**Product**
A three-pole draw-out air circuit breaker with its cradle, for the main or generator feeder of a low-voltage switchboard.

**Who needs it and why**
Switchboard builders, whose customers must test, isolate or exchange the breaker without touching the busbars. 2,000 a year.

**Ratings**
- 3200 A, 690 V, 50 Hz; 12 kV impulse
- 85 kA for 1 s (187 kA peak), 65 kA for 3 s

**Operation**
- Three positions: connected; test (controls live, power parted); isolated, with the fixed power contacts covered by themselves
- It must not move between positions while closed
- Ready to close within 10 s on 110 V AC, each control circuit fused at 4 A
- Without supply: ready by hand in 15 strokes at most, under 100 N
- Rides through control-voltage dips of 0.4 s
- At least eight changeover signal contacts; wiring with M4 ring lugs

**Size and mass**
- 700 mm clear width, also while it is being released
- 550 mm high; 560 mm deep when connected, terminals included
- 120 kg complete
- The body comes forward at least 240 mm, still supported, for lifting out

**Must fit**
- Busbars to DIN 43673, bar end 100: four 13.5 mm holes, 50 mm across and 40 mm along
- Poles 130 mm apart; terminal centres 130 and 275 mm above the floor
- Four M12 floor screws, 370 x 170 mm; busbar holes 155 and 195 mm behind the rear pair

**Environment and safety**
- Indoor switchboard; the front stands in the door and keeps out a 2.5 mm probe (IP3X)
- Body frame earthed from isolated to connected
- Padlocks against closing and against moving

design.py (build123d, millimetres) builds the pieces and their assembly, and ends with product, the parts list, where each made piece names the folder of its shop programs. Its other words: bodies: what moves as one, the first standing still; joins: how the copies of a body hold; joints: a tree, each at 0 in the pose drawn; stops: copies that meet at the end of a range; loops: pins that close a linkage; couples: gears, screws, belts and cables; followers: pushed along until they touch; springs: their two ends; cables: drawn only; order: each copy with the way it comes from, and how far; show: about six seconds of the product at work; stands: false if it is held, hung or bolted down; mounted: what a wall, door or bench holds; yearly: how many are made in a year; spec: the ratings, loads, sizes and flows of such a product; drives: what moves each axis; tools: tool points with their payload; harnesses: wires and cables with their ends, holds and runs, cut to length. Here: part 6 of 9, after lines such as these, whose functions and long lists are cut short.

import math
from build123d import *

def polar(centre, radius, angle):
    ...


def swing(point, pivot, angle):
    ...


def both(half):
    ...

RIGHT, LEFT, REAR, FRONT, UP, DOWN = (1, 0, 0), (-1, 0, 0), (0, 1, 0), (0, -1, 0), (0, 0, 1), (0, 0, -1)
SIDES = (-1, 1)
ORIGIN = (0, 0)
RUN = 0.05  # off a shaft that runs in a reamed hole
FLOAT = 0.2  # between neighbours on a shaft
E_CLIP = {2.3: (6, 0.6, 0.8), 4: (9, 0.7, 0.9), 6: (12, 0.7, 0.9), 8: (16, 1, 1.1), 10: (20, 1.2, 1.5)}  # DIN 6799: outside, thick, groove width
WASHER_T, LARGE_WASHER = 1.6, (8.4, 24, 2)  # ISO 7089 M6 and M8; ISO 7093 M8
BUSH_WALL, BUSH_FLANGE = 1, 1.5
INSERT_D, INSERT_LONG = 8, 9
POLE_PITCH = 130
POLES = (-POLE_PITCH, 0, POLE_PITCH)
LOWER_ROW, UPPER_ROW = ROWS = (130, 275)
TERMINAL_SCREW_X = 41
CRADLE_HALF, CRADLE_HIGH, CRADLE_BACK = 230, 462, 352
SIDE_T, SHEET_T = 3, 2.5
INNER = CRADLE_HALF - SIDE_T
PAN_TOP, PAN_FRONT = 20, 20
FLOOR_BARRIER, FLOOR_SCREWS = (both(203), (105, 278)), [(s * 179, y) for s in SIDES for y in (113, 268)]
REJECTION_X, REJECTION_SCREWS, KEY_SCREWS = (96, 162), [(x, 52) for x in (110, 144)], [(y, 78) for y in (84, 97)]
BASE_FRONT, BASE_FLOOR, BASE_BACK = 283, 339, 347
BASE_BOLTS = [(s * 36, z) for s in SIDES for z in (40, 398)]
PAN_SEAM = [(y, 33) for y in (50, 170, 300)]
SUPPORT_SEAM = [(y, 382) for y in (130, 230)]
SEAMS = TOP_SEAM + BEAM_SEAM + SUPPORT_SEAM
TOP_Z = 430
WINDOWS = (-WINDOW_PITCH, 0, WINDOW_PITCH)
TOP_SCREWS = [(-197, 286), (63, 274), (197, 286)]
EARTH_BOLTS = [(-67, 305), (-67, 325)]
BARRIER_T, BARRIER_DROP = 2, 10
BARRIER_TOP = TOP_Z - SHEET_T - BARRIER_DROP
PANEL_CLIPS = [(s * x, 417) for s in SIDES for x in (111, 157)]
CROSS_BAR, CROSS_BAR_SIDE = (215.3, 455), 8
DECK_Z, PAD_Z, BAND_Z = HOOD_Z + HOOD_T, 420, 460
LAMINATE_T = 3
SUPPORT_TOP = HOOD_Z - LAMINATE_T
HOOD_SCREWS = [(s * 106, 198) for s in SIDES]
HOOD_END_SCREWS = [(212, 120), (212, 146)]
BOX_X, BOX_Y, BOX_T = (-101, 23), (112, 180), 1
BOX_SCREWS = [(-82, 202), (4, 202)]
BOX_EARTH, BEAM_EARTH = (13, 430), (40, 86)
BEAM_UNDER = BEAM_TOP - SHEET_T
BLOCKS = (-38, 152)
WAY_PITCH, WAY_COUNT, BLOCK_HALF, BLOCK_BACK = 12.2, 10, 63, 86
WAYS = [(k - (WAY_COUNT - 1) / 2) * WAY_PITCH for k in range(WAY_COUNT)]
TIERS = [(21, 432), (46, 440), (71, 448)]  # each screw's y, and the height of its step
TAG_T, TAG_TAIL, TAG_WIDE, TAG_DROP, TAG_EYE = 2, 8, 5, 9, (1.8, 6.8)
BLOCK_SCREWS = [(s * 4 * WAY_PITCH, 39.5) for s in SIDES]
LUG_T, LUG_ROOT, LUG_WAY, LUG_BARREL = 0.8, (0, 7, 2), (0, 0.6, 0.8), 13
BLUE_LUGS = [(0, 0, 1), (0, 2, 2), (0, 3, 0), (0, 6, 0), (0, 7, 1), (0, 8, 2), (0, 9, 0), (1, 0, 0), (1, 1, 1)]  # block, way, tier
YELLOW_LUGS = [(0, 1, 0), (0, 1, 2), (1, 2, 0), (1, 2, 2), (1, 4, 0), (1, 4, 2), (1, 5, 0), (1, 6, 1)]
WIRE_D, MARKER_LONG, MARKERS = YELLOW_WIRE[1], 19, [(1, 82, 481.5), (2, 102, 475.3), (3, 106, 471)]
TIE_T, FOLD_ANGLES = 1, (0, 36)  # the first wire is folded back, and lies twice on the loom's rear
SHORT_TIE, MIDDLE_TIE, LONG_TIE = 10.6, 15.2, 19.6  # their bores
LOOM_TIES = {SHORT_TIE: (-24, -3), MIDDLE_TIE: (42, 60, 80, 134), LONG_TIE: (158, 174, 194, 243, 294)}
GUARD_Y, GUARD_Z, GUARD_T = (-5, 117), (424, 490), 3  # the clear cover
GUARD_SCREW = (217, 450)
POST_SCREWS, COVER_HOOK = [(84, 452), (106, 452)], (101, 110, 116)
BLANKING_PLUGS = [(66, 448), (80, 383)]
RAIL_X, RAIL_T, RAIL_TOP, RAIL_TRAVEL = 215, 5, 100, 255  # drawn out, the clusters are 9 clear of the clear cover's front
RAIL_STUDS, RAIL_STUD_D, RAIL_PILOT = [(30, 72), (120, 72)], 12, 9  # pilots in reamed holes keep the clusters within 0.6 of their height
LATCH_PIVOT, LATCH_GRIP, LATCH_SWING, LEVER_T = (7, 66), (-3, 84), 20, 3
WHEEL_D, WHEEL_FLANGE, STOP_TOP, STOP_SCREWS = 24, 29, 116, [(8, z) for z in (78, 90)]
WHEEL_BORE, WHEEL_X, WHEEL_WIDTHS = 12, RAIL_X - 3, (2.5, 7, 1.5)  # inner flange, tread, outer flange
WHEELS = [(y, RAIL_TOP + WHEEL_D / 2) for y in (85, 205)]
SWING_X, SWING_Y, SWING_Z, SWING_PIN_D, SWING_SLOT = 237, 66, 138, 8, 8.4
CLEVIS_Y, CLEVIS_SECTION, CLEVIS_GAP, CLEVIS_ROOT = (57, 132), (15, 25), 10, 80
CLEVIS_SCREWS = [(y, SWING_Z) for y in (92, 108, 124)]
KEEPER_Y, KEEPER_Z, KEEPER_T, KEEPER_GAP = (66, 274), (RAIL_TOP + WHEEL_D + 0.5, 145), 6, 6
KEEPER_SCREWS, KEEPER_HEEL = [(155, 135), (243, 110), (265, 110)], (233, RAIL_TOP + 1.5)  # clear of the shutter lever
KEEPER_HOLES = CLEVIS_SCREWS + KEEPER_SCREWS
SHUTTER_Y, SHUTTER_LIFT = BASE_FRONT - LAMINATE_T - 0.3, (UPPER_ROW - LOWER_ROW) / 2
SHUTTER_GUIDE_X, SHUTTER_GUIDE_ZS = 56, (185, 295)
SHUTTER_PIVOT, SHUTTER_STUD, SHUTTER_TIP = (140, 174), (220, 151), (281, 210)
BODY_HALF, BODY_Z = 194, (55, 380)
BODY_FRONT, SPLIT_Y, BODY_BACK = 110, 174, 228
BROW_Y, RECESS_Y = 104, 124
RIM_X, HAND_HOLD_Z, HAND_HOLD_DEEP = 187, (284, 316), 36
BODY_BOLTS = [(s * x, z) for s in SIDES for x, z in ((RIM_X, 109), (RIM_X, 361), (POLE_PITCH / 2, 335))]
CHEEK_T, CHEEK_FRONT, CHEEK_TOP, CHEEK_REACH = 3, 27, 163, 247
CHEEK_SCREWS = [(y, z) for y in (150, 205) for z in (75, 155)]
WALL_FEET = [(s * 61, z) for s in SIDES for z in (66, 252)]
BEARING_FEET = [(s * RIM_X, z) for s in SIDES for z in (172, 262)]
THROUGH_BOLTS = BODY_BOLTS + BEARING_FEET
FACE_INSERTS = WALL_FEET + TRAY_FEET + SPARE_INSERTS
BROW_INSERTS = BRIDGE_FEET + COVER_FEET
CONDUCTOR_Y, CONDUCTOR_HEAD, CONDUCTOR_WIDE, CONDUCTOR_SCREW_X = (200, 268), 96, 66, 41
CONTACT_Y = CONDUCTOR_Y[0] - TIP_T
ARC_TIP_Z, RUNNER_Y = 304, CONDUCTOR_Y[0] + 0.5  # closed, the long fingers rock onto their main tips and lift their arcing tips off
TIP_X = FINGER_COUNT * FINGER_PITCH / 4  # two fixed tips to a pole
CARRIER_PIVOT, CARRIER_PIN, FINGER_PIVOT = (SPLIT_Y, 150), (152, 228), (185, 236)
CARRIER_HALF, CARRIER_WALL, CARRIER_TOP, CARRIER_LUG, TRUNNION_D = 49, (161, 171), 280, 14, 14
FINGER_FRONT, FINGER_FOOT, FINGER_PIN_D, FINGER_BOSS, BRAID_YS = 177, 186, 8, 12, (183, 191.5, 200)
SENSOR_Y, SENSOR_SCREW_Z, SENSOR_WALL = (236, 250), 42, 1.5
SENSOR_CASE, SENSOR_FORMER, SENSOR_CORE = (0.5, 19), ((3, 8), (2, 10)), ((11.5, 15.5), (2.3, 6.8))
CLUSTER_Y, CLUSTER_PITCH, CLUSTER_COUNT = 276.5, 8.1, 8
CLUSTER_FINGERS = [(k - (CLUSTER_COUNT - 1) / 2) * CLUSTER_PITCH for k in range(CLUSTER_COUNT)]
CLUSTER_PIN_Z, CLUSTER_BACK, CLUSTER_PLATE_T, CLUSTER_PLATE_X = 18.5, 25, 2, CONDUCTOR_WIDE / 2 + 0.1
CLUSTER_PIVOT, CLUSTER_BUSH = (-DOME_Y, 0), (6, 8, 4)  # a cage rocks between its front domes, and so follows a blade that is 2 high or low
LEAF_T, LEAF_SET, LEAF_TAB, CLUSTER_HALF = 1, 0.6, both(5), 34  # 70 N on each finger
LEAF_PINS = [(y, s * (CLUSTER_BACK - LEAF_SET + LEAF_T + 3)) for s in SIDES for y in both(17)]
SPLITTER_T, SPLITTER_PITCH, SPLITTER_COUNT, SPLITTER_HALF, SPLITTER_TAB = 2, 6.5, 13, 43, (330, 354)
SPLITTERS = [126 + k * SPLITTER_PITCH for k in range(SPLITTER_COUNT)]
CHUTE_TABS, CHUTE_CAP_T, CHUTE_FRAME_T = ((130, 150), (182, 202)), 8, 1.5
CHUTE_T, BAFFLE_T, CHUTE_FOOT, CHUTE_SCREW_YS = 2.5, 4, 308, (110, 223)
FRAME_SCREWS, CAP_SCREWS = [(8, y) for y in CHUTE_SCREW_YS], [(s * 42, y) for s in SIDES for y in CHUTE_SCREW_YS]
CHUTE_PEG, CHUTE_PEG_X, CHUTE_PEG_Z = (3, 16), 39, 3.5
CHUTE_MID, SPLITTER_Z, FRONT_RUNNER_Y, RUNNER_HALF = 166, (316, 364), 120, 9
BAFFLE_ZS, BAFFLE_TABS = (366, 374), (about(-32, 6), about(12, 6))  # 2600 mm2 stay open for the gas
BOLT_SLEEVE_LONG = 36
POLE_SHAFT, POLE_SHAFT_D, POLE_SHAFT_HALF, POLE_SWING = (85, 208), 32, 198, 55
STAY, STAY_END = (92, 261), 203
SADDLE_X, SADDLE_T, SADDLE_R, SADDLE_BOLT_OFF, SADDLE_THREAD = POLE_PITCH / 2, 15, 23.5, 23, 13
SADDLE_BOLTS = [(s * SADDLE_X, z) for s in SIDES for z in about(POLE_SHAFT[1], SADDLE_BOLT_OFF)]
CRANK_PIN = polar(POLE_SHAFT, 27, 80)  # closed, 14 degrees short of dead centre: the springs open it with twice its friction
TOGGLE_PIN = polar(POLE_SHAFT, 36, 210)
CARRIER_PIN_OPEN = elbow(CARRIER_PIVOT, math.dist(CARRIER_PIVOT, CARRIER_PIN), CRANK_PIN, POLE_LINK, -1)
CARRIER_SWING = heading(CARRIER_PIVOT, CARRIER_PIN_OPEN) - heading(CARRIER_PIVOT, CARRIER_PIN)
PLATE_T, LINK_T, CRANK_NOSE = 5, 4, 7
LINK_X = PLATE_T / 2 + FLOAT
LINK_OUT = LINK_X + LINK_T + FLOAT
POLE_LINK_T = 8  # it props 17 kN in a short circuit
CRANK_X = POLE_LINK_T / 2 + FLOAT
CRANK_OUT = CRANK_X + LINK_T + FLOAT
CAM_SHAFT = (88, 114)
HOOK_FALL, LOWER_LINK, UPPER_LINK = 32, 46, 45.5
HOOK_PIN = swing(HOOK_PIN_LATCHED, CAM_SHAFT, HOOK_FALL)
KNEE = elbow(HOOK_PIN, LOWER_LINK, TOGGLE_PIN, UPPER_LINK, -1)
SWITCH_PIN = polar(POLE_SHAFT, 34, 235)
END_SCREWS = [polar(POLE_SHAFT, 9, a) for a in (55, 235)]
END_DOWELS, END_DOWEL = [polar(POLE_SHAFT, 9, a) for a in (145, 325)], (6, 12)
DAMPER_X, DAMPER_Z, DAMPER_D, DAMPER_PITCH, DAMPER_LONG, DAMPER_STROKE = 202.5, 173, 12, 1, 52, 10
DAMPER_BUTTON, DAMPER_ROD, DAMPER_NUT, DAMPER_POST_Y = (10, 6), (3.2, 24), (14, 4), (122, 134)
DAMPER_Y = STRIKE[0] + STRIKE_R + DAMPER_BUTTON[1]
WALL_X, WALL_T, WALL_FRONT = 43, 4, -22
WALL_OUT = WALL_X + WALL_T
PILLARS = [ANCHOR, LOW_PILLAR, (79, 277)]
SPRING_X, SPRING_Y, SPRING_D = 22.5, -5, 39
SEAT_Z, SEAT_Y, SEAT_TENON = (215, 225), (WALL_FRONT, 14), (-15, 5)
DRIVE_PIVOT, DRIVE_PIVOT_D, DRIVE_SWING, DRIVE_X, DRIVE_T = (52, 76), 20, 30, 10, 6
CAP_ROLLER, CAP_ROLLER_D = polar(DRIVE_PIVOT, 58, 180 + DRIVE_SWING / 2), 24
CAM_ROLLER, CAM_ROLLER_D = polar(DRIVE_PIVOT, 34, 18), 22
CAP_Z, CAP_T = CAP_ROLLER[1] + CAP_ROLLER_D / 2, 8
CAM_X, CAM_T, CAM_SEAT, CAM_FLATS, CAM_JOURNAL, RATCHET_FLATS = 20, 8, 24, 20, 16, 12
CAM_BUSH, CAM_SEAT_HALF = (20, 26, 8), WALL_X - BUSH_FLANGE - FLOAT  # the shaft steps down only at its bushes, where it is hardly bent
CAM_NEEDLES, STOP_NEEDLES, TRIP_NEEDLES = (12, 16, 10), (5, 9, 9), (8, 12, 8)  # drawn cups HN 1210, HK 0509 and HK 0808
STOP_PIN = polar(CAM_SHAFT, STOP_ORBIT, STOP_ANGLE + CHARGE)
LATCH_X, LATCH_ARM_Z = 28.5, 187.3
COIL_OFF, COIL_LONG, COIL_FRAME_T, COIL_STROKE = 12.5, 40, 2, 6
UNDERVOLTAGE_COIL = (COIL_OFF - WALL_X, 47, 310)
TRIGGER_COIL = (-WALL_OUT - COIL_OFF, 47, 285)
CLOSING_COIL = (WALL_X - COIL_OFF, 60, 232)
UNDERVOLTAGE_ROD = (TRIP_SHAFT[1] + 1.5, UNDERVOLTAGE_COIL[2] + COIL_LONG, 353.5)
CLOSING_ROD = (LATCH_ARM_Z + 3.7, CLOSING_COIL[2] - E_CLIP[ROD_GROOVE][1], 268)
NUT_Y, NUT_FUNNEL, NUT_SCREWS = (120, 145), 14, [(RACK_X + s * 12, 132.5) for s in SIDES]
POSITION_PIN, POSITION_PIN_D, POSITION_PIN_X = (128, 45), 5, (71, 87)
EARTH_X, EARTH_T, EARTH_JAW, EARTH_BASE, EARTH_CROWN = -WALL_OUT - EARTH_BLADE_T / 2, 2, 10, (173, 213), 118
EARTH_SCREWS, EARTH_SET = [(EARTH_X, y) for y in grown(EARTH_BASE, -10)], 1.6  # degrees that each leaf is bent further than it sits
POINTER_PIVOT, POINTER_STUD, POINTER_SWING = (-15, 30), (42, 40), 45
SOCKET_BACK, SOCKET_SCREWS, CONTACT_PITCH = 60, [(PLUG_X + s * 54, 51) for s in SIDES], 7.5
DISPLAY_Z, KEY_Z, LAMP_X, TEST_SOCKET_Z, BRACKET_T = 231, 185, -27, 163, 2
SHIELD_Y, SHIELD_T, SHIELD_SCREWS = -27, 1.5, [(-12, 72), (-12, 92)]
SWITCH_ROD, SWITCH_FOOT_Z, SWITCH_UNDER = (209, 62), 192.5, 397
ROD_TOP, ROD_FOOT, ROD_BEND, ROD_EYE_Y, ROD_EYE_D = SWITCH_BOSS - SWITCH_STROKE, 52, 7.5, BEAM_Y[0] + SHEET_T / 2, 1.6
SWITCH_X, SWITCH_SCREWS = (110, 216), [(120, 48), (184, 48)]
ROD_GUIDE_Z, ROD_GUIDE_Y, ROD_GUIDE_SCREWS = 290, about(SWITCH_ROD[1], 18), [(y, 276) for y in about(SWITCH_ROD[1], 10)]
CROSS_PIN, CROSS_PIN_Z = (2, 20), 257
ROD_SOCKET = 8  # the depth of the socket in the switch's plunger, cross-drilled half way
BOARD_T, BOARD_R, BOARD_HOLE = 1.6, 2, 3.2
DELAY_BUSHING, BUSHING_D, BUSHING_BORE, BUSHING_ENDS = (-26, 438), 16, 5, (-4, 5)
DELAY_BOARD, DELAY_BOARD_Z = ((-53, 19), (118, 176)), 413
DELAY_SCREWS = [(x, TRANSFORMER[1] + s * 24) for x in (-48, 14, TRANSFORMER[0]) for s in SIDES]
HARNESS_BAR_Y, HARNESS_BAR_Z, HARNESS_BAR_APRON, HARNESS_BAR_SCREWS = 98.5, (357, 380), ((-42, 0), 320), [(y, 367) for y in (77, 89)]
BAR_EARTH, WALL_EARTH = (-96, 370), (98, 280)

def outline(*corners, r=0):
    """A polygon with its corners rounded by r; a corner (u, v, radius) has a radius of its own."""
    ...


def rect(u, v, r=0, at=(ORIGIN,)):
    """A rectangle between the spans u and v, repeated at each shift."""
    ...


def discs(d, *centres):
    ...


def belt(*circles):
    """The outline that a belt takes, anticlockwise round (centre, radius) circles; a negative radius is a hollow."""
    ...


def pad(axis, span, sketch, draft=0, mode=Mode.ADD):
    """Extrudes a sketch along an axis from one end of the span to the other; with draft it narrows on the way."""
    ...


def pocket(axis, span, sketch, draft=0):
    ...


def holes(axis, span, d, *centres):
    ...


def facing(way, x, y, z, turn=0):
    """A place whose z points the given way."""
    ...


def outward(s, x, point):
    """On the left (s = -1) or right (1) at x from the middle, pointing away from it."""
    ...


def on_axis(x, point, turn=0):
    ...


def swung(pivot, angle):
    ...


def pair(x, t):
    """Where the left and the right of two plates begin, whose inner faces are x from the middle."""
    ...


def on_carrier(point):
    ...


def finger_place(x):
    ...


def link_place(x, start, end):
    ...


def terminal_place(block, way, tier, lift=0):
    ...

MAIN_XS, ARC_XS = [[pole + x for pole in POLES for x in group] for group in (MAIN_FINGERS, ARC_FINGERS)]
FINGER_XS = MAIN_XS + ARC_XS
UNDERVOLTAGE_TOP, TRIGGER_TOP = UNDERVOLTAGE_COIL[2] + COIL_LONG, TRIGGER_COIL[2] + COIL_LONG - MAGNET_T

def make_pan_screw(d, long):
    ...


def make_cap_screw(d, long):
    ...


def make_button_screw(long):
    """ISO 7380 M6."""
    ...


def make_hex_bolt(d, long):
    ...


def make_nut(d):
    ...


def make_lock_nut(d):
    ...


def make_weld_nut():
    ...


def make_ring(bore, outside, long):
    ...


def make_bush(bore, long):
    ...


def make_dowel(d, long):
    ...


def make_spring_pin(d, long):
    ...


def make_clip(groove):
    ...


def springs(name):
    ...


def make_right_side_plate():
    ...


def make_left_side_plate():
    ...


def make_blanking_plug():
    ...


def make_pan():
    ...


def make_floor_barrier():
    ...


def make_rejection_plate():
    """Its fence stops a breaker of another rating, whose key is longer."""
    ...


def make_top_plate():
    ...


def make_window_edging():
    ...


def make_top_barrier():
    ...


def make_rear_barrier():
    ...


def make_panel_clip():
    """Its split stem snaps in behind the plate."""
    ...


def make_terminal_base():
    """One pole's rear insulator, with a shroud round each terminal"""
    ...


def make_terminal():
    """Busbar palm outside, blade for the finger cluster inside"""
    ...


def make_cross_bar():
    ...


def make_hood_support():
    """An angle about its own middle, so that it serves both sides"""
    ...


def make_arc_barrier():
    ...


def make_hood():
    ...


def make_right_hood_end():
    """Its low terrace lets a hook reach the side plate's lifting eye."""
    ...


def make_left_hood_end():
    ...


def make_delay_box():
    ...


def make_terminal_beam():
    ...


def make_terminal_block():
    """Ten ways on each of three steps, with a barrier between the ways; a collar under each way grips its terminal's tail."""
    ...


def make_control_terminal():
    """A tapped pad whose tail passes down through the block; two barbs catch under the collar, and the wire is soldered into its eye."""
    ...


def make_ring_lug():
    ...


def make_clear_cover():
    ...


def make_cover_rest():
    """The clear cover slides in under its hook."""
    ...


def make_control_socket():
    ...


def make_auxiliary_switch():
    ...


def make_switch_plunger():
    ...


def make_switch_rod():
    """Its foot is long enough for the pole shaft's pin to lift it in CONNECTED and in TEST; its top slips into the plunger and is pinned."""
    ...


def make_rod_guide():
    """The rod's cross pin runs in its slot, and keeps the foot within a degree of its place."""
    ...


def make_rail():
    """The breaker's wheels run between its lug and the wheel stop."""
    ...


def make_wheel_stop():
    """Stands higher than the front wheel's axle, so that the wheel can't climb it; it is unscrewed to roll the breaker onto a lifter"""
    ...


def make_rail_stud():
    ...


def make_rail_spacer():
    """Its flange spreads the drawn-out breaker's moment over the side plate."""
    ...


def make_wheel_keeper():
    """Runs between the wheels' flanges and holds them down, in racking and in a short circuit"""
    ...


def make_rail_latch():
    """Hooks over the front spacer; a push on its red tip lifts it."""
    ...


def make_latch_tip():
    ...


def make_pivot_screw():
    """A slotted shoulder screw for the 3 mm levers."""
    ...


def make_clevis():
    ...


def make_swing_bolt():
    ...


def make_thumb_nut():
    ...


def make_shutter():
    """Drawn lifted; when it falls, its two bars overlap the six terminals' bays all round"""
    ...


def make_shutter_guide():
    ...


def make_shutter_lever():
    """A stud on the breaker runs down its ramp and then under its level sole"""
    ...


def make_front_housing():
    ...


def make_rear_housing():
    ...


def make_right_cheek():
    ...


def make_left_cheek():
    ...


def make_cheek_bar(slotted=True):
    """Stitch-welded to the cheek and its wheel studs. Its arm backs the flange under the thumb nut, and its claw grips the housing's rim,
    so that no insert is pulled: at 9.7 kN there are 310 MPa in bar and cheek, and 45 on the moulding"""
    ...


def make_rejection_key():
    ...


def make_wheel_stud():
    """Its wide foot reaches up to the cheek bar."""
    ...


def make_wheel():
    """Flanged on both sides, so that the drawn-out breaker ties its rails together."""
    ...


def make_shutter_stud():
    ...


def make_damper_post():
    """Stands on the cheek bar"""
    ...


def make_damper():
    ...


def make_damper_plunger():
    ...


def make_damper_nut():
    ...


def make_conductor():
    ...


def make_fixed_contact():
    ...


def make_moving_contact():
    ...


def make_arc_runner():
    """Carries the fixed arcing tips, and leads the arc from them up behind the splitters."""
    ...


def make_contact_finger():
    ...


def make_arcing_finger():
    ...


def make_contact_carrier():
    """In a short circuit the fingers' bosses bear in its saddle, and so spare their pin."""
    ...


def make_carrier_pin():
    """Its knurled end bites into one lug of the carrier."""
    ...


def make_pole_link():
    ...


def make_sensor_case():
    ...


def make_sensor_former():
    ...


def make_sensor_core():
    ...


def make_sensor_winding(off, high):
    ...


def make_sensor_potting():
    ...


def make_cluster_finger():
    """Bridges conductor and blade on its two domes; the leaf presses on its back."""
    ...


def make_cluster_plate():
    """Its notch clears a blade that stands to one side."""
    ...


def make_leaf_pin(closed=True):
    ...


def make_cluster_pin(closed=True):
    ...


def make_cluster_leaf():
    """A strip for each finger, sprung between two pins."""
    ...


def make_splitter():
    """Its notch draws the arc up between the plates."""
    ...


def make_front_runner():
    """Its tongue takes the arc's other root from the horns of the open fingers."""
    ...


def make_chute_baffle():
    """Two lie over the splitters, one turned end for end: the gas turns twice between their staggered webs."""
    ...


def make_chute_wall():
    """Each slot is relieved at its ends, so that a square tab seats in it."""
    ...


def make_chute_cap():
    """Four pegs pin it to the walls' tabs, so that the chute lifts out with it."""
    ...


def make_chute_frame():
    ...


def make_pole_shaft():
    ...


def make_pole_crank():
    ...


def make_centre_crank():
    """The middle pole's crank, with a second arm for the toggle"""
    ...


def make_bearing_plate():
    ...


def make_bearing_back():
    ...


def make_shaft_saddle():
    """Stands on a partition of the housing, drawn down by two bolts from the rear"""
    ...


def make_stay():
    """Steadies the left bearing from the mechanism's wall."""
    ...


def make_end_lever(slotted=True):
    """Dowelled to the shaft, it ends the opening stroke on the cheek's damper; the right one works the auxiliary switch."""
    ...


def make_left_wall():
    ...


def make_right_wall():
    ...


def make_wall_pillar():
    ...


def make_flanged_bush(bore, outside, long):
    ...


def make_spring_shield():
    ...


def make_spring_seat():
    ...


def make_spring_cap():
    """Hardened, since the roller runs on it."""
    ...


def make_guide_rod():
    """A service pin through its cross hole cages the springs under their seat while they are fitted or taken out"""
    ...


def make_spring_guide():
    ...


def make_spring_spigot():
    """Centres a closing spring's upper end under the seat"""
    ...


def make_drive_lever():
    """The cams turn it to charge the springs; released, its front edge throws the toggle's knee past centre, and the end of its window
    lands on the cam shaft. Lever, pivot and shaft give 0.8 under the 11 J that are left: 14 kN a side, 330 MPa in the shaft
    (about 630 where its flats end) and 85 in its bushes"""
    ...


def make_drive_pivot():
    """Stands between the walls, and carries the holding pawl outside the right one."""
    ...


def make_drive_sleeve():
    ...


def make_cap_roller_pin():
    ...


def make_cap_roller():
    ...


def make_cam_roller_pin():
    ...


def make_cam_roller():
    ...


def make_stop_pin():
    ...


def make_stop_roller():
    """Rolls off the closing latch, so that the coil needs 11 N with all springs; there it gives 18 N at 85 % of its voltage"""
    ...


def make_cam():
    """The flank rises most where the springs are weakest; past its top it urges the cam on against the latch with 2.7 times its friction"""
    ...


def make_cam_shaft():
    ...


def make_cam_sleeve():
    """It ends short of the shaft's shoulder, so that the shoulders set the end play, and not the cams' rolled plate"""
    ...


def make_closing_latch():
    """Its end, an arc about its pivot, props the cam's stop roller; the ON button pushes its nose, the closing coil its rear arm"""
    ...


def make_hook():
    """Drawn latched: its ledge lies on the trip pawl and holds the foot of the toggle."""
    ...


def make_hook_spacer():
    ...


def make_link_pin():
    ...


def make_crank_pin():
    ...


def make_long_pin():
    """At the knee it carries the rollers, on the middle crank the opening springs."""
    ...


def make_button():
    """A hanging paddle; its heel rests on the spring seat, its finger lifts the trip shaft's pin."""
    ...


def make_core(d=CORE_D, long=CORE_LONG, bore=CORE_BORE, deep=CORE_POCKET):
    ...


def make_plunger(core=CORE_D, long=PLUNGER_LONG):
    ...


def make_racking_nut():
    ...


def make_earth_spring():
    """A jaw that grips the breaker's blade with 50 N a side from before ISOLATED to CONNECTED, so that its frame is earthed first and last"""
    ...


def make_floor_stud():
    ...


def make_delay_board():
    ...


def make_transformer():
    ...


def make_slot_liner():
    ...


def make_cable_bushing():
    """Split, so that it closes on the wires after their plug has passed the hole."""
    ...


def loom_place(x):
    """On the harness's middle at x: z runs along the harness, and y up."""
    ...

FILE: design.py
def fold_lanes(bore):
    return [polar(ORIGIN, (bore + WIRE_D) / 2, angle) for angle in FOLD_ANGLES]


def make_loom_tie(bore, fold):
    circles = [(ORIGIN, bore / 2), *[(lane, WIRE_D / 2) for lane in fold_lanes(bore)]]
    outside, inside = [belt(*[(centre, r + over) for centre, r in circles]) if fold else discs(bore + 2 * over) for over in (TIE_T, 0)]
    with BuildPart() as tie:
        pad("z", both(1.8), outside)
        pad("z", both(2.7), rect(both(2.7), (0, bore / 2 + 5), 0.8))
        pocket("z", both(2.7), inside)
    return tie.part


def marker_point(block, way, tier):
    """Where a wire runs level under the clear cover; the lower its step, the higher it runs."""
    return Vector(BLOCKS[block] + WAYS[way], 0) + MARKERS[tier]


def make_marker():
    """Its flag rises a little, and so lies over the next wire."""
    long, top = both(MARKER_LONG / 2), WIRE_D / 2 + 0.4
    with BuildPart() as marker:
        pad("y", long, discs(2 * top))
        pad("y", long, outline(*[swing(corner, ORIGIN, 7) for corner in ((0, top - 0.5), (15, top - 0.5), (15, top - 0.1), (0, top - 0.1))]))
        holes("y", long, WIRE_D)
    return marker.part


TERMINAL_WAYS = [(block, way, tier) for block in range(len(BLOCKS)) for way in range(WAY_COUNT) for tier in range(len(TIERS))]
WIRED = sorted(BLUE_LUGS + YELLOW_LUGS)
EARTH_LUGS = [facing(FRONT, BOX_EARTH[0], BOX_Y[0], BOX_EARTH[1], -90), facing(DOWN, *BEAM_EARTH, BEAM_UNDER, -90)]
BOND_LUGS = [facing(FRONT, BAR_EARTH[0], HARNESS_BAR_Y, BAR_EARTH[1], 180), facing(LEFT, -WALL_OUT, *WALL_EARTH, 180)]
BARS = [(pole, row) for row in ROWS for pole in POLES]
COILS = [Pos(UNDERVOLTAGE_COIL) * Rot(0, 0, 180), Pos(CLOSING_COIL) * Pos(0, 0, COIL_LONG) * Rot(180, 0, 0)]
CORES = [coil * Pos(0, 0, COIL_LONG - COIL_FRAME_T) for coil in COILS]
TRIGGER_CORE = Pos(*TRIGGER_COIL[:2], TRIGGER_TOP - COIL_FRAME_T)
RODS = [(UNDERVOLTAGE_COIL, UNDERVOLTAGE_ROD), (CLOSING_COIL, CLOSING_ROD)]

if __name__ == "__main__":
    m3x5, m3x6, m3x10, m4x5, m4x6, m4x16 = (make_pan_screw(*size) for size in ((3, 5), (3, 6), (3, 10), (4, 5), (4, 6), (4, 16)))
    m5x8, m5x12 = make_pan_screw(5, 8), make_pan_screw(5, 12)
    m6x12, m8x20 = make_cap_screw(6, 12), make_cap_screw(8, 20)
    tapping, nut_m8, pivot_screw = make_pan_screw(4.2, 16), make_nut(8), make_pivot_screw()
    rod_clip, clip_4, clip_6, clip_8, clip_10 = (make_clip(groove) for groove in E_CLIP)
    insert, tip, crank_pin, long_pin = make_ring(6, INSERT_D, INSERT_LONG), make_moving_contact(), make_crank_pin(), make_long_pin()
    button, floor_stud, core, plunger = make_button(), make_floor_stud(), make_core(), make_plunger()
    small_tapping = make_pan_screw(2.9, 9.5)
    washer_m6, washer_m8, pole_crank = make_ring(6.4, 12, WASHER_T), make_ring(8.4, 16, WASHER_T), make_pole_crank()
    large_washer, long_tapping, m6x10 = make_ring(*LARGE_WASHER), make_pan_screw(4.2, 25), make_cap_screw(6, 10)
    carried = swung(CARRIER_PIVOT, CARRIER_SWING)
    shutter_guides = [(s * (POLE_PITCH + SHUTTER_GUIDE_X), z) for s in SIDES for z in SHUTTER_GUIDE_ZS]
    terminal_bolts, conductor_screws = ([(pole + s * x, row) for pole, row in BARS for s in SIDES] for x in (TERMINAL_SCREW_X, CONDUCTOR_SCREW_X))
    base_bolts = [(pole + x, z) for pole in POLES for x, z in BASE_BOLTS]
    latch_xs = pair(RAIL_X + RAIL_T + FLOAT, LEVER_T)
    sensors = [facing(FRONT, pole, SENSOR_Y[1], LOWER_ROW) for pole in POLES]
    cluster_pivots = [Pos(pole, CLUSTER_Y, row) * outward(s, CONDUCTOR_WIDE / 2 + CLUSTER_BUSH[2], CLUSTER_PIVOT) for pole, row in BARS for s in SIDES]
    long_out = DRIVE_X + DRIVE_T + FLOAT
    dampers = [facing(REAR, s * DAMPER_X, DAMPER_Y, DAMPER_Z) for s in SIDES]

    def at(piece, places):
        return [place * piece for place in places]

    assembly = Compound(children=[
        # Cradle
        Location() * make_pan(),  # Pan-1
        Location() * make_left_side_plate(),  # Left side plate-1
        Location() * make_right_side_plate(),  # Right side plate-1
        Location() * make_top_plate(),  # Top plate-1
        Location() * make_terminal_beam(),  # Terminal beam-1
        *at(make_hood_support(), [Pos(0, sum(y for y, _ in SUPPORT_SEAM) / 2) * Rot(0, 0, turn) for turn in (180, 0)]),  # Hood support
        *[outward(s, CRADLE_HALF, point) * m5x8 for s in SIDES for point in SEAMS],  # Seam screw
        *at(m5x12, [outward(s, CRADLE_HALF, point) for s in SIDES for point in PAN_SEAM]),  # Pan screw

        *at(make_lock_nut(5), [facing((-s, 0, 0), s * (INNER - SHEET_T), *point) for s in SIDES for point in PAN_SEAM]),  # Pan nut
        Pos(0, *CROSS_BAR) * make_cross_bar(),  # Cross bar-1
        *at(make_pan_screw(4, 10), [outward(s, CRADLE_HALF, CROSS_BAR) for s in SIDES]),  # Cross bar screw
        *at(make_terminal_base(), [Pos(pole, 0) for pole in POLES]),  # Terminal base
        *at(make_terminal(), [Pos(pole, 0, row) for pole, row in BARS]),  # Terminal
        *[facing(FRONT, x, BASE_FLOOR, z) * washer_m8 for x, z in terminal_bolts + base_bolts],  # Base washer
        *[facing(FRONT, x, BASE_FLOOR - WASHER_T, z) * m8x20 for x, z in terminal_bolts],  # Terminal bolt
        *[facing(FRONT, x, BASE_FLOOR - WASHER_T, z) * m8x20 for x, z in base_bolts],  # Base bolt
        *[facing(REAR, x, BASE_BACK + SHEET_T, z) * nut_m8 for x, z in base_bolts],  # Base nut
        *at(make_window_edging(), [Pos(x, 0, BARRIER_TOP) for x in WINDOWS]),  # Window edging
        Pos(0, 0, BARRIER_TOP) * make_top_barrier(),  # Top barrier-1
        *at(make_ring(4.3, 8, BARRIER_DROP), [Pos(*point, BARRIER_TOP) for point in TOP_SCREWS]),  # Barrier spacer
        *[facing(DOWN, *point, BARRIER_TOP - BARRIER_T) * m4x16 for point in TOP_SCREWS],  # Barrier screw
        *[Pos(*point, TOP_Z + lift) * washer_m6 for lift in (0, WASHER_T) for point in EARTH_BOLTS],  # Earth washer
        *at(make_hex_bolt(6, 14), [Pos(*point, TOP_Z + 2 * WASHER_T) for point in EARTH_BOLTS]),  # Earth bolt
        *at(make_weld_nut(), [facing(DOWN, *point, TOP_Z - SHEET_T) for point in EARTH_BOLTS]),  # Earth nut
        Pos(0, BASE_BACK + SHEET_T) * make_rear_barrier(),  # Rear barrier-1
        *at(make_panel_clip(), [Pos(x, BASE_BACK + SHEET_T + BARRIER_T, z) for x, z in PANEL_CLIPS]),  # Panel clip
        Location() * make_racking_nut(),  # Racking nut-1
        *[facing(DOWN, *point, PAN_TOP - SHEET_T) * m6x12 for point in NUT_SCREWS],  # Racking nut screw
        on_axis(POSITION_PIN_X[0], POSITION_PIN) * make_dowel(POSITION_PIN_D, POSITION_PIN_X[1] - POSITION_PIN_X[0]),  # Position pin-1
        Pos(*POINTER_STUD, PAN_TOP) * floor_stud,  # Floor stud-1
        Location() * make_earth_spring(),  # Earth spring-1
        *at(make_button_screw(14), [Pos(*point, PAN_TOP + EARTH_T) for point in EARTH_SCREWS]),  # Earth spring screw
        *at(make_lock_nut(6), [facing(DOWN, *point, PAN_TOP - SHEET_T) for point in EARTH_SCREWS]),  # Earth spring nut
        Pos(0, 0, PAN_TOP) * make_floor_barrier(),  # Floor barrier-1
        *[Pos(*point, PAN_TOP + BARRIER_T) * m4x6 for point in FLOOR_SCREWS],  # Floor screw
        Location() * make_rejection_plate(),  # Rejection plate-1
        *[facing(DOWN, *point, PAN_TOP - SHEET_T) * m4x5 for point in REJECTION_SCREWS],  # Plate screw
        *at(make_blanking_plug(), [outward(-1, CRADLE_HALF, point) for point in BLANKING_PLUGS]),  # Blanking plug
        # Arc hood
        Pos(0, 0, SUPPORT_TOP) * make_arc_barrier(),  # Arc barrier-1
        Location() * make_hood(),  # Hood-1
        Location() * make_left_hood_end(),  # Left hood end-1
        Location() * make_right_hood_end(),  # Right hood end-1
        *[facing(DOWN, *point, SUPPORT_TOP) * tapping for point in HOOD_SCREWS],  # Hood screw
        *[facing(DOWN, s * x, y, SUPPORT_TOP - SHEET_T) * tapping for s in SIDES for x, y in HOOD_END_SCREWS],  # Hood screw
        Location() * make_delay_box(),  # Delay box-1
        *[Pos(*point, PAD_Z + BOX_T) * tapping for point in BOX_SCREWS],  # Delay box screw
        facing(REAR, DELAY_BUSHING[0], BOX_Y[0], DELAY_BUSHING[1]) * make_cable_bushing(),  # Cable bushing-1
        Pos(0, 0, DELAY_BOARD_Z) * make_delay_board(),  # Delay board-1
        Pos(0, 0, DELAY_BOARD_Z) * make_transformer(),  # Transformer-1
        *[Pos(*point, DELAY_BOARD_Z + BOARD_T) * small_tapping for point in DELAY_SCREWS],  # Board screw
        # Control terminals
        *at(make_terminal_block(), [Pos(x, 0) for x in BLOCKS]),  # Terminal block
        *[facing(DOWN, block + x, y, BEAM_UNDER) * tapping for block in BLOCKS for x, y in BLOCK_SCREWS],  # Block screw
        *at(make_control_terminal(), [terminal_place(*way) for way in TERMINAL_WAYS]),  # Control terminal
        *[terminal_place(*way, TAG_T + LUG_T * (way in WIRED)) * m4x6 for way in TERMINAL_WAYS],  # Control screw
        *at(make_ring_lug(), [terminal_place(*way, TAG_T) for way in BLUE_LUGS]),  # Blue lug
        *at(make_ring_lug(), [terminal_place(*way, TAG_T) for way in YELLOW_LUGS] + BOND_LUGS),  # Yellow lug
        *at(make_ring_lug(), EARTH_LUGS),  # Earth lug
        *[place * Pos(0, 0, LUG_T) * m4x5 for place in EARTH_LUGS + BOND_LUGS],  # Earth lug screw
        facing(REAR, BOX_EARTH[0], BOX_Y[0] + BOX_T, BOX_EARTH[1]) * make_nut(4),  # Box earth nut-1
        *at(make_slot_liner(), [Pos(x, 0, BEAM_UNDER) for x in BLOCKS]),  # Slot liner
        *at(make_loom_tie(SHORT_TIE, True), [loom_place(x).location for x in LOOM_TIES[SHORT_TIE]]),  # Short cable tie
        *at(make_loom_tie(MIDDLE_TIE, True), [loom_place(x).location for x in LOOM_TIES[MIDDLE_TIE]]),  # Cable tie
        *at(make_loom_tie(LONG_TIE, False), [loom_place(x).location for x in LOOM_TIES[LONG_TIE]]),  # Long cable tie
        *at(make_marker(), [Pos(marker_point(*way)) for way in WIRED]),  # Wire marker
        Location() * make_control_socket(),  # Control socket-1
        *at(make_pan_screw(4, 8), [facing(DOWN, *point, BEAM_UNDER - 4) for point in SOCKET_SCREWS]),  # Socket screw
        Location() * make_auxiliary_switch(),  # Auxiliary switch-1
        *[facing(DOWN, *point, BEAM_UNDER - 13.5) * m4x16 for point in SWITCH_SCREWS],  # Switch screw
        Pos(*SWITCH_ROD, ROD_TOP - ROD_SOCKET) * make_switch_plunger(),  # Switch plunger-1
        Location() * make_switch_rod(),  # Switch rod-1
        facing(LEFT, INNER - FLOAT, SWITCH_ROD[1], CROSS_PIN_Z) * make_spring_pin(*CROSS_PIN),  # Rod pin-1
        facing(REAR, SWITCH_ROD[0], SWITCH_ROD[1] - CROSS_PIN[1] / 2, ROD_TOP - ROD_SOCKET / 2) * make_spring_pin(*CROSS_PIN),  # Rod pin-2
        Location() * make_rod_guide(),  # Rod guide-1
        *[outward(1, CRADLE_HALF, point) * m5x8 for point in ROD_GUIDE_SCREWS],  # Seam screw
        *springs("Rod spring"),  # Rod spring
        *at(make_cover_rest(), [Pos(x, 0) for x in pair(INNER - 8, 8)]),  # Cover rest
        *at(make_pan_screw(4.2, 13), [outward(s, CRADLE_HALF, point) for s in SIDES for point in POST_SCREWS]),  # Cover rest screw
        Location() * make_clear_cover(),  # Clear cover-1
        *[facing(FRONT, s * GUARD_SCREW[0], GUARD_Y[0], GUARD_SCREW[1]) * m5x8 for s in SIDES],  # Clear cover screw
        # Rails, swing bolts and shutter
        *at(make_rail(), [Pos(x, 0) for x in pair(RAIL_X, RAIL_T)]),  # Rail
        *at(make_rail_stud(), [outward(s, RAIL_X - FLOAT, point) for s in SIDES for point in RAIL_STUDS]),  # Rail stud
        *at(make_wheel_stop(), [Pos(x, 0) for x in pair(RAIL_X - RAIL_T, RAIL_T)]),  # Wheel stop
        *at(make_button_screw(10), [facing((-s, 0, 0), s * (RAIL_X - RAIL_T), *point) for s in SIDES for point in STOP_SCREWS]),  # Wheel stop screw
        *at(make_rail_spacer(), [outward(s, RAIL_X + RAIL_T + FLOAT, point) for s in SIDES for point in RAIL_STUDS]),  # Rail spacer
        *at(large_washer, [outward(s, CRADLE_HALF, point) for s in SIDES for point in RAIL_STUDS]),  # Large washer
        *at(make_lock_nut(8), [outward(s, CRADLE_HALF + 2, point) for s in SIDES for point in RAIL_STUDS]),  # Rail nut
        *at(make_rail_latch(), [Pos(x, 0) for x in latch_xs]),  # Rail latch
        *at(make_latch_tip(), [Pos(x, 0) for x in latch_xs]),  # Latch tip
        *at(make_dowel(4, 16), [outward(s, RAIL_X + RAIL_T + FLOAT, LATCH_GRIP) for s in SIDES]),  # Latch pin
        *[outward(s, RAIL_X + RAIL_T, LATCH_PIVOT) * pivot_screw for s in SIDES],  # Pivot screw
        *at(make_clevis(), [Pos(0, 0, SWING_Z) * Rot(0, turn, 0) for turn in (180, 0)]),  # Clevis
        *at(make_cap_screw(6, 30), [outward(s, CRADLE_HALF + CLEVIS_SECTION[0], point) for s in SIDES for point in CLEVIS_SCREWS]),  # Clevis screw
        *at(make_wheel_keeper(), [Pos(x, 0) for x in pair(INNER - KEEPER_GAP - KEEPER_T, KEEPER_T)]),  # Wheel keeper
        *at(make_ring(6.4, 15, KEEPER_GAP), [outward(s, INNER - KEEPER_GAP, point) for s in SIDES for point in KEEPER_HOLES]),  # Keeper spacer
        *at(make_button_screw(14), [outward(s, CRADLE_HALF, point) for s in SIDES for point in KEEPER_SCREWS]),  # Keeper screw
        *at(make_dowel(SWING_PIN_D, 24), [Pos(s * SWING_X, SWING_Y, SWING_Z - 12) for s in SIDES]),  # Clevis pin
        *at(make_swing_bolt(), [Pos(s * SWING_X, SWING_Y, SWING_Z) for s in SIDES]),  # Swing bolt
        *at(make_thumb_nut(), [facing(FRONT, s * SWING_X, CHEEK_FRONT, SWING_Z) for s in SIDES]),  # Thumb nut
        Pos(0, SHUTTER_Y) * make_shutter(),  # Shutter-1
        *at(make_shutter_guide(), [facing(FRONT, x, BASE_FRONT, z) for x, z in shutter_guides]),  # Shutter guide
        *[facing(FRONT, x, BASE_FRONT - LAMINATE_T - 2.1, z) * tapping for x, z in shutter_guides],  # Shutter screw
        *at(make_shutter_lever(), [Pos(x, 0) for x in pair(INNER - FLOAT - LEVER_T, LEVER_T)]),  # Shutter lever
        *[facing((-s, 0, 0), s * INNER, *SHUTTER_PIVOT) * pivot_screw for s in SIDES],  # Pivot screw
        *at(make_lock_nut(5), [outward(s, CRADLE_HALF, SHUTTER_PIVOT) for s in SIDES]),  # Pivot nut
        # Pole housings
        Location() * make_front_housing(),  # Front housing-1
        Location() * make_rear_housing(),  # Rear housing-1
        *[facing(REAR, x, BODY_FRONT, z) * insert for x, z in FACE_INSERTS],  # Face insert
        *[facing(REAR, x, BROW_Y, z) * insert for x, z in BROW_INSERTS],  # Face insert
        *[outward(s, BODY_HALF - INSERT_LONG, point) * insert for s in SIDES for point in CHEEK_SCREWS],  # Side insert
        *at(make_cap_screw(6, 130), [facing(FRONT, x, BODY_FRONT - WASHER_T, z) for x, z in BODY_BOLTS]),  # Housing bolt
        *[facing(FRONT, x, BODY_FRONT, z) * washer_m6 for x, z in BODY_BOLTS],  # Housing washer
        *[facing(REAR, x, BODY_BACK, z) * washer_m6 for x, z in THROUGH_BOLTS],  # Housing washer
        *at(make_lock_nut(6), [facing(REAR, x, BODY_BACK + WASHER_T, z) for x, z in THROUGH_BOLTS]),  # Housing nut
        *at(make_ring(6.2, 7.4, BOLT_SLEEVE_LONG), [facing(REAR, x, SPLIT_Y - BOLT_SLEEVE_LONG / 2, z) for x, z in THROUGH_BOLTS if abs(x) == RIM_X]),  # Bolt sleeve
        Location() * make_left_cheek(),  # Left cheek-1
        Location() * make_right_cheek(),  # Right cheek-1
        Location() * make_rejection_key(),  # Rejection key-1
        *[outward(1, BODY_HALF + CHEEK_T, point) * m4x6 for point in KEY_SCREWS],  # Rejection key screw
        *[outward(s, BODY_HALF + CHEEK_T, point) * m6x12 for s in SIDES for point in CHEEK_SCREWS],  # Cheek screw
        *at(make_wheel_stud(), [outward(s, BODY_HALF + CHEEK_T, point) for s in SIDES for point in WHEELS]),  # Wheel stud
        *at(make_wheel(), [outward(s, WHEEL_X, point) for s in SIDES for point in WHEELS]),  # Wheel
        *[outward(s, WHEEL_X + sum(WHEEL_WIDTHS) + FLOAT, point) * clip_8 for s in SIDES for point in WHEELS],  # Wheel clip
        *at(make_shutter_stud(), [outward(s, BODY_HALF + CHEEK_T, SHUTTER_STUD) for s in SIDES]),  # Shutter stud
        *at(make_cheek_bar(), [Pos(0, 0, SWING_Z) * Rot(0, turn, 0) for turn in (180, 0)]),  # Cheek bar
        *at(make_damper_post(), [Pos(0, sum(DAMPER_POST_Y) / 2) * Rot(0, 0, turn) for turn in (180, 0)]),  # Damper post
        *at(make_damper(), dampers),  # Damper
        *at(make_damper_plunger(), dampers),  # Damper plunger
        *at(make_damper_nut(), [facing(REAR, s * DAMPER_X, DAMPER_POST_Y[1], DAMPER_Z, 30) for s in SIDES]),  # Damper nut
        # Poles
        *at(make_conductor(), [Pos(pole, 0, row) for pole, row in BARS]),  # Conductor
        *[facing(REAR, x, BODY_BACK, z) * washer_m6 for x, z in conductor_screws],  # Conductor washer
        *at(make_cap_screw(6, 20), [facing(REAR, x, BODY_BACK + WASHER_T, z) for x, z in conductor_screws]),  # Conductor screw
        *at(make_fixed_contact(), [Pos(pole + s * TIP_X, CONTACT_Y, UPPER_ROW) for pole in POLES for s in SIDES]),  # Fixed contact
        *at(make_arc_runner(), [Pos(pole, 0) for pole in POLES]),  # Arc runner
        *at(make_contact_carrier(), [Pos(pole, 0) * carried for pole in POLES]),  # Contact carrier
        *at(make_contact_finger(), map(finger_place, MAIN_XS)),  # Contact finger
        *at(make_arcing_finger(), map(finger_place, ARC_XS)),  # Arcing finger
        *[finger_place(x) * Pos(0, CONTACT_Y, UPPER_ROW) * tip for x in FINGER_XS],  # Moving contact
        *[finger_place(x) * Pos(0, CONTACT_Y, ARC_TIP_Z) * tip for x in ARC_XS],  # Arcing contact
        *[Pos(x, RUNNER_Y, ARC_TIP_Z) * tip for x in ARC_XS],  # Arcing contact
        *springs("Contact spring"),  # Contact spring
        *springs("Arcing spring"),  # Arcing spring
        *at(make_dowel(FINGER_PIN_D, 95), [on_axis(pole - 47.5, on_carrier(FINGER_PIVOT)) for pole in POLES]),  # Finger pin
        *at(make_carrier_pin(), [on_axis(pole - CARRIER_LUG, CARRIER_PIN_OPEN) for pole in POLES]),  # Carrier pin
        *at(make_pole_link(), [link_place(pole - POLE_LINK_T / 2, CRANK_PIN, CARRIER_PIN_OPEN) for pole in POLES]),  # Pole link
        *at(make_sensor_case(), sensors),  # Sensor case
        *at(make_sensor_former(), sensors),  # Sensor former
        *at(make_sensor_winding(*SENSOR_FORMER), sensors),  # Measuring winding
        *at(make_sensor_core(), sensors),  # Sensor core
        *at(make_sensor_winding(*SENSOR_CORE), sensors),  # Supply winding
        *at(make_sensor_potting(), sensors),  # Sensor potting
        *at(make_pan_screw(4.2, 13), [facing(REAR, pole, SENSOR_Y[0] + BRACKET_T, LOWER_ROW + s * SENSOR_SCREW_Z) for pole in POLES for s in SIDES]),  # Sensor screw
        *at(make_cluster_finger(), [Pos(pole + x, CLUSTER_Y, row) * Rot(turn, 0, 0) for pole, row in BARS for turn in (0, 180) for x in CLUSTER_FINGERS]),  # Cluster finger
        *at(make_cluster_plate(), [Pos(pole + x, CLUSTER_Y, row) for pole, row in BARS for x in pair(CLUSTER_PLATE_X, CLUSTER_PLATE_T)]),  # Cluster plate
        *at(make_cluster_leaf(), [Pos(pole, CLUSTER_Y, row) * Rot(turn, 0, 0) * Pos(0, 0, CLUSTER_BACK - LEAF_SET) for pole, row in BARS for turn in (0, 180)]),  # Cluster leaf
        *at(make_cluster_pin(), [on_axis(pole, (CLUSTER_Y, row - s * CLUSTER_PIN_Z)) for pole, row in BARS for s in SIDES]),  # Cluster pin
        *at(make_leaf_pin(), [on_axis(pole, (CLUSTER_Y + y, row + z)) for pole, row in BARS for y, z in LEAF_PINS]),  # Leaf pin
        *at(make_flanged_bush(*CLUSTER_BUSH), [place * Rot(180, 0, 0) for place in cluster_pivots]),  # Cluster bush
        *at(make_hex_bolt(6, 14), [place * Pos(0, 0, BUSH_FLANGE) for place in cluster_pivots]),  # Cluster screw
        *at(make_splitter(), [Pos(pole, y) for pole in POLES for y in SPLITTERS]),  # Splitter
        *at(make_front_runner(), [Pos(pole, FRONT_RUNNER_Y) for pole in POLES]),  # Front runner
        *at(make_chute_baffle(), [Pos(pole, CHUTE_MID, z) * Rot(0, 0, turn) for pole in POLES for z, turn in zip(BAFFLE_ZS, (0, 180))]),  # Chute baffle
        *at(make_chute_wall(), [Pos(pole + x, 0) for pole in POLES for x in pair(SPLITTER_HALF, CHUTE_T)]),  # Chute wall
        *at(make_chute_cap(), [Pos(pole, 0, BODY_Z[1]) for pole in POLES]),  # Chute cap

        *at(make_chute_frame(), [Pos(pole, 0, BODY_Z[1] + CHUTE_CAP_T) for pole in POLES]),  # Chute frame
        *[Pos(pole + x, y, BODY_Z[1] + CHUTE_CAP_T + CHUTE_FRAME_T) * long_tapping for pole in POLES for x, y in FRAME_SCREWS],  # Chute screw
        *[Pos(pole + x, y, BODY_Z[1] + CHUTE_CAP_T) * long_tapping for pole in POLES for x, y in CAP_SCREWS],  # Chute corner screw
        *at(make_dowel(*CHUTE_PEG), [Pos(pole, 0) * outward(s, CHUTE_PEG_X, (sum(tab) / 2, BODY_Z[1] + CHUTE_PEG_Z))
                                     for pole in POLES for s in SIDES for tab in CHUTE_TABS]),  # Chute peg
        # Pole shaft
        on_axis(0, POLE_SHAFT) * make_pole_shaft(),  # Pole shaft-1
        *[Pos(s * POLE_PITCH + x, 0) * pole_crank for s in SIDES for x in pair(CRANK_X, LINK_T)],  # Pole crank
        Pos(-WALL_OUT - 1 - LINK_T, 0) * swung(POLE_SHAFT, POLE_SWING) * pole_crank,  # Pole crank-5
        *at(make_centre_crank(), [Pos(x, 0) for x in pair(CRANK_X, LINK_T)]),  # Centre crank
        *at(make_bearing_back(), [Pos(s * RIM_X, BODY_FRONT) for s in SIDES]),  # Bearing back
        *at(make_bearing_plate(), [Pos(s * RIM_X + x, 0) for s in SIDES for x in pair(6, LEVER_T)]),  # Bearing plate
        *at(make_cap_screw(6, 140), [facing(FRONT, x, BODY_FRONT - LINK_T, z) for x, z in BEARING_FEET]),  # Bearing screw
        *at(make_shaft_saddle(), [Pos(s * SADDLE_X - SADDLE_T / 2, 0) for s in SIDES]),  # Shaft saddle
        *[facing(REAR, x, BODY_BACK, z) * large_washer for x, z in SADDLE_BOLTS],  # Large washer
        *at(make_cap_screw(8, 130), [facing(REAR, x, BODY_BACK + LARGE_WASHER[2], z) for x, z in SADDLE_BOLTS]),  # Saddle bolt
        outward(-1, WALL_OUT, STAY) * make_stay(),  # Stay-1
        *at(make_end_lever(), [Pos(x, 0) for x in pair(POLE_SHAFT_HALF, LINK_T)]),  # End lever
        *at(make_button_screw(12), [outward(s, POLE_SHAFT_HALF + LINK_T, point) for s in SIDES for point in END_SCREWS]),  # End lever screw
        *at(make_dowel(*END_DOWEL), [outward(s, POLE_SHAFT_HALF + LINK_T - END_DOWEL[1], point) for s in SIDES for point in END_DOWELS]),  # End dowel
        on_axis(POLE_SHAFT_HALF, SWITCH_PIN) * make_dowel(8, 16),  # Switch pin-1
        *[on_axis(s * POLE_PITCH, CRANK_PIN) * crank_pin for s in SIDES],  # Crank pin
        on_axis(0, TOGGLE_PIN) * crank_pin,  # Crank pin-3
        *[outward(s, PLATE_T / 2 + RUN, TOGGLE_PIN) * washer_m8 for s in SIDES],  # Link washer
        on_axis(0, HOOK_PIN) * make_link_pin(),  # Link pin-1
        *[on_axis(0, point) * long_pin for point in (CRANK_PIN, KNEE)],  # Long pin
        *[Pos(side * POLE_PITCH, 0) * outward(s, CRANK_OUT, CRANK_PIN) * clip_6 for side in SIDES for s in SIDES],  # Link clip
        *[outward(s, x, point) * clip_6 for x, point in ((CRANK_OUT, TOGGLE_PIN), (LINK_OUT, HOOK_PIN)) for s in SIDES],  # Link clip
        *[outward(s, long_out, point) * clip_6 for point in (CRANK_PIN, KNEE) for s in SIDES],  # Link clip
        *at(make_ring(8.1, 11, 7.5), [outward(s, CRANK_OUT, CRANK_PIN) for s in SIDES]),  # Spring sleeve
        *springs("Opening spring"),  # Opening spring
        # Mechanism
        Location() * make_left_wall(),  # Left wall-1
        Location() * make_right_wall(),  # Right wall-1
        *[facing(FRONT, x, BODY_FRONT - WALL_T, z) * m6x12 for x, z in WALL_FEET],  # Wall screw
        *at(make_wall_pillar(), [on_axis(-WALL_X, point) for point in PILLARS]),  # Wall pillar
        *[outward(s, WALL_OUT, point) * m5x12 for s in SIDES for point in PILLARS],  # Pillar screw
        *at(make_flanged_bush(*CAM_BUSH), [outward(s, WALL_X, CAM_SHAFT) for s in SIDES]),  # Cam bush
        Location() * make_spring_shield(),  # Spring shield-1
        *at(m4x5, [outward(s, WALL_OUT + SHIELD_T, point) for s in SIDES for point in SHIELD_SCREWS]),  # Shield screw
        Location() * make_spring_seat(),  # Spring seat-1
        Pos(0, SPRING_Y, CAP_Z) * make_spring_cap(),  # Spring cap-1
        *at(make_guide_rod(), [Pos(s * SPRING_X, SPRING_Y, CAP_Z) for s in SIDES]),  # Guide rod
        *at(make_spring_guide(), [Pos(s * SPRING_X, SPRING_Y, CAP_Z + CAP_T) for s in SIDES]),  # Spring guide
        *at(make_spring_spigot(), [facing(DOWN, s * SPRING_X, SPRING_Y, SEAT_Z[0]) for s in SIDES]),  # Spring spigot
        *springs("Closing spring"),  # Closing spring
        *at(make_drive_lever(), [Pos(x, 0) for x in pair(DRIVE_X, DRIVE_T)]),  # Drive lever
        on_axis(0, DRIVE_PIVOT) * make_drive_pivot(),  # Drive pivot-1
        *at(make_drive_sleeve(), [outward(s, long_out, DRIVE_PIVOT) for s in SIDES]),  # Drive sleeve
        on_axis(0, CAP_ROLLER) * make_cap_roller_pin(),  # Cap roller pin-1
        on_axis(0, CAP_ROLLER) * make_cap_roller(),  # Cap roller-1
        on_axis(0, CAM_ROLLER) * make_cam_roller_pin(),  # Cam roller pin-1
        *at(make_cam_roller(), [outward(s, long_out, CAM_ROLLER) for s in SIDES]),  # Cam roller
        *at(make_ring(*CAM_NEEDLES), [outward(s, CAM_X + CAM_T - CAM_NEEDLES[2], CAM_ROLLER) for s in SIDES]),  # Cam roller bearing
        *[outward(s, CAM_X + CAM_T + FLOAT, CAM_ROLLER) * clip_10 for s in SIDES],  # Roller clip
        on_axis(0, CAM_SHAFT) * make_cam_shaft(),  # Cam shaft-1
        *at(make_cam(), [on_axis(x, CAM_SHAFT) for x in pair(CAM_X, CAM_T)]),  # Cam
        on_axis(CAM_X + CAM_T, STOP_PIN) * make_stop_pin(),  # Stop pin-1
        on_axis(CAM_X + CAM_T + FLOAT, STOP_PIN) * make_stop_roller(),  # Stop roller-1
        on_axis(CAM_X + CAM_T + FLOAT, STOP_PIN) * make_ring(*STOP_NEEDLES),  # Stop roller bearing-1
        *at(make_cam_sleeve(), [outward(s, CAM_X + CAM_T, CAM_SHAFT) for s in SIDES]),  # Cam sleeve
        Pos(LATCH_X, 0) * make_closing_latch(),  # Closing latch-1
        *springs("Latch spring"),  # Latch spring
        Pos(-PLATE_T / 2, 0) * swung(CAM_SHAFT, HOOK_FALL) * make_hook(),  # Hook-1
        on_axis(-PLATE_T / 2, CAM_SHAFT) * make_bush(CAM_SEAT, PLATE_T),  # Hook bush-1
        *at(make_hook_spacer(), [outward(s, LINK_X, CAM_SHAFT) for s in SIDES]),  # Hook spacer
        *springs("Reset spring"),  # Reset spring
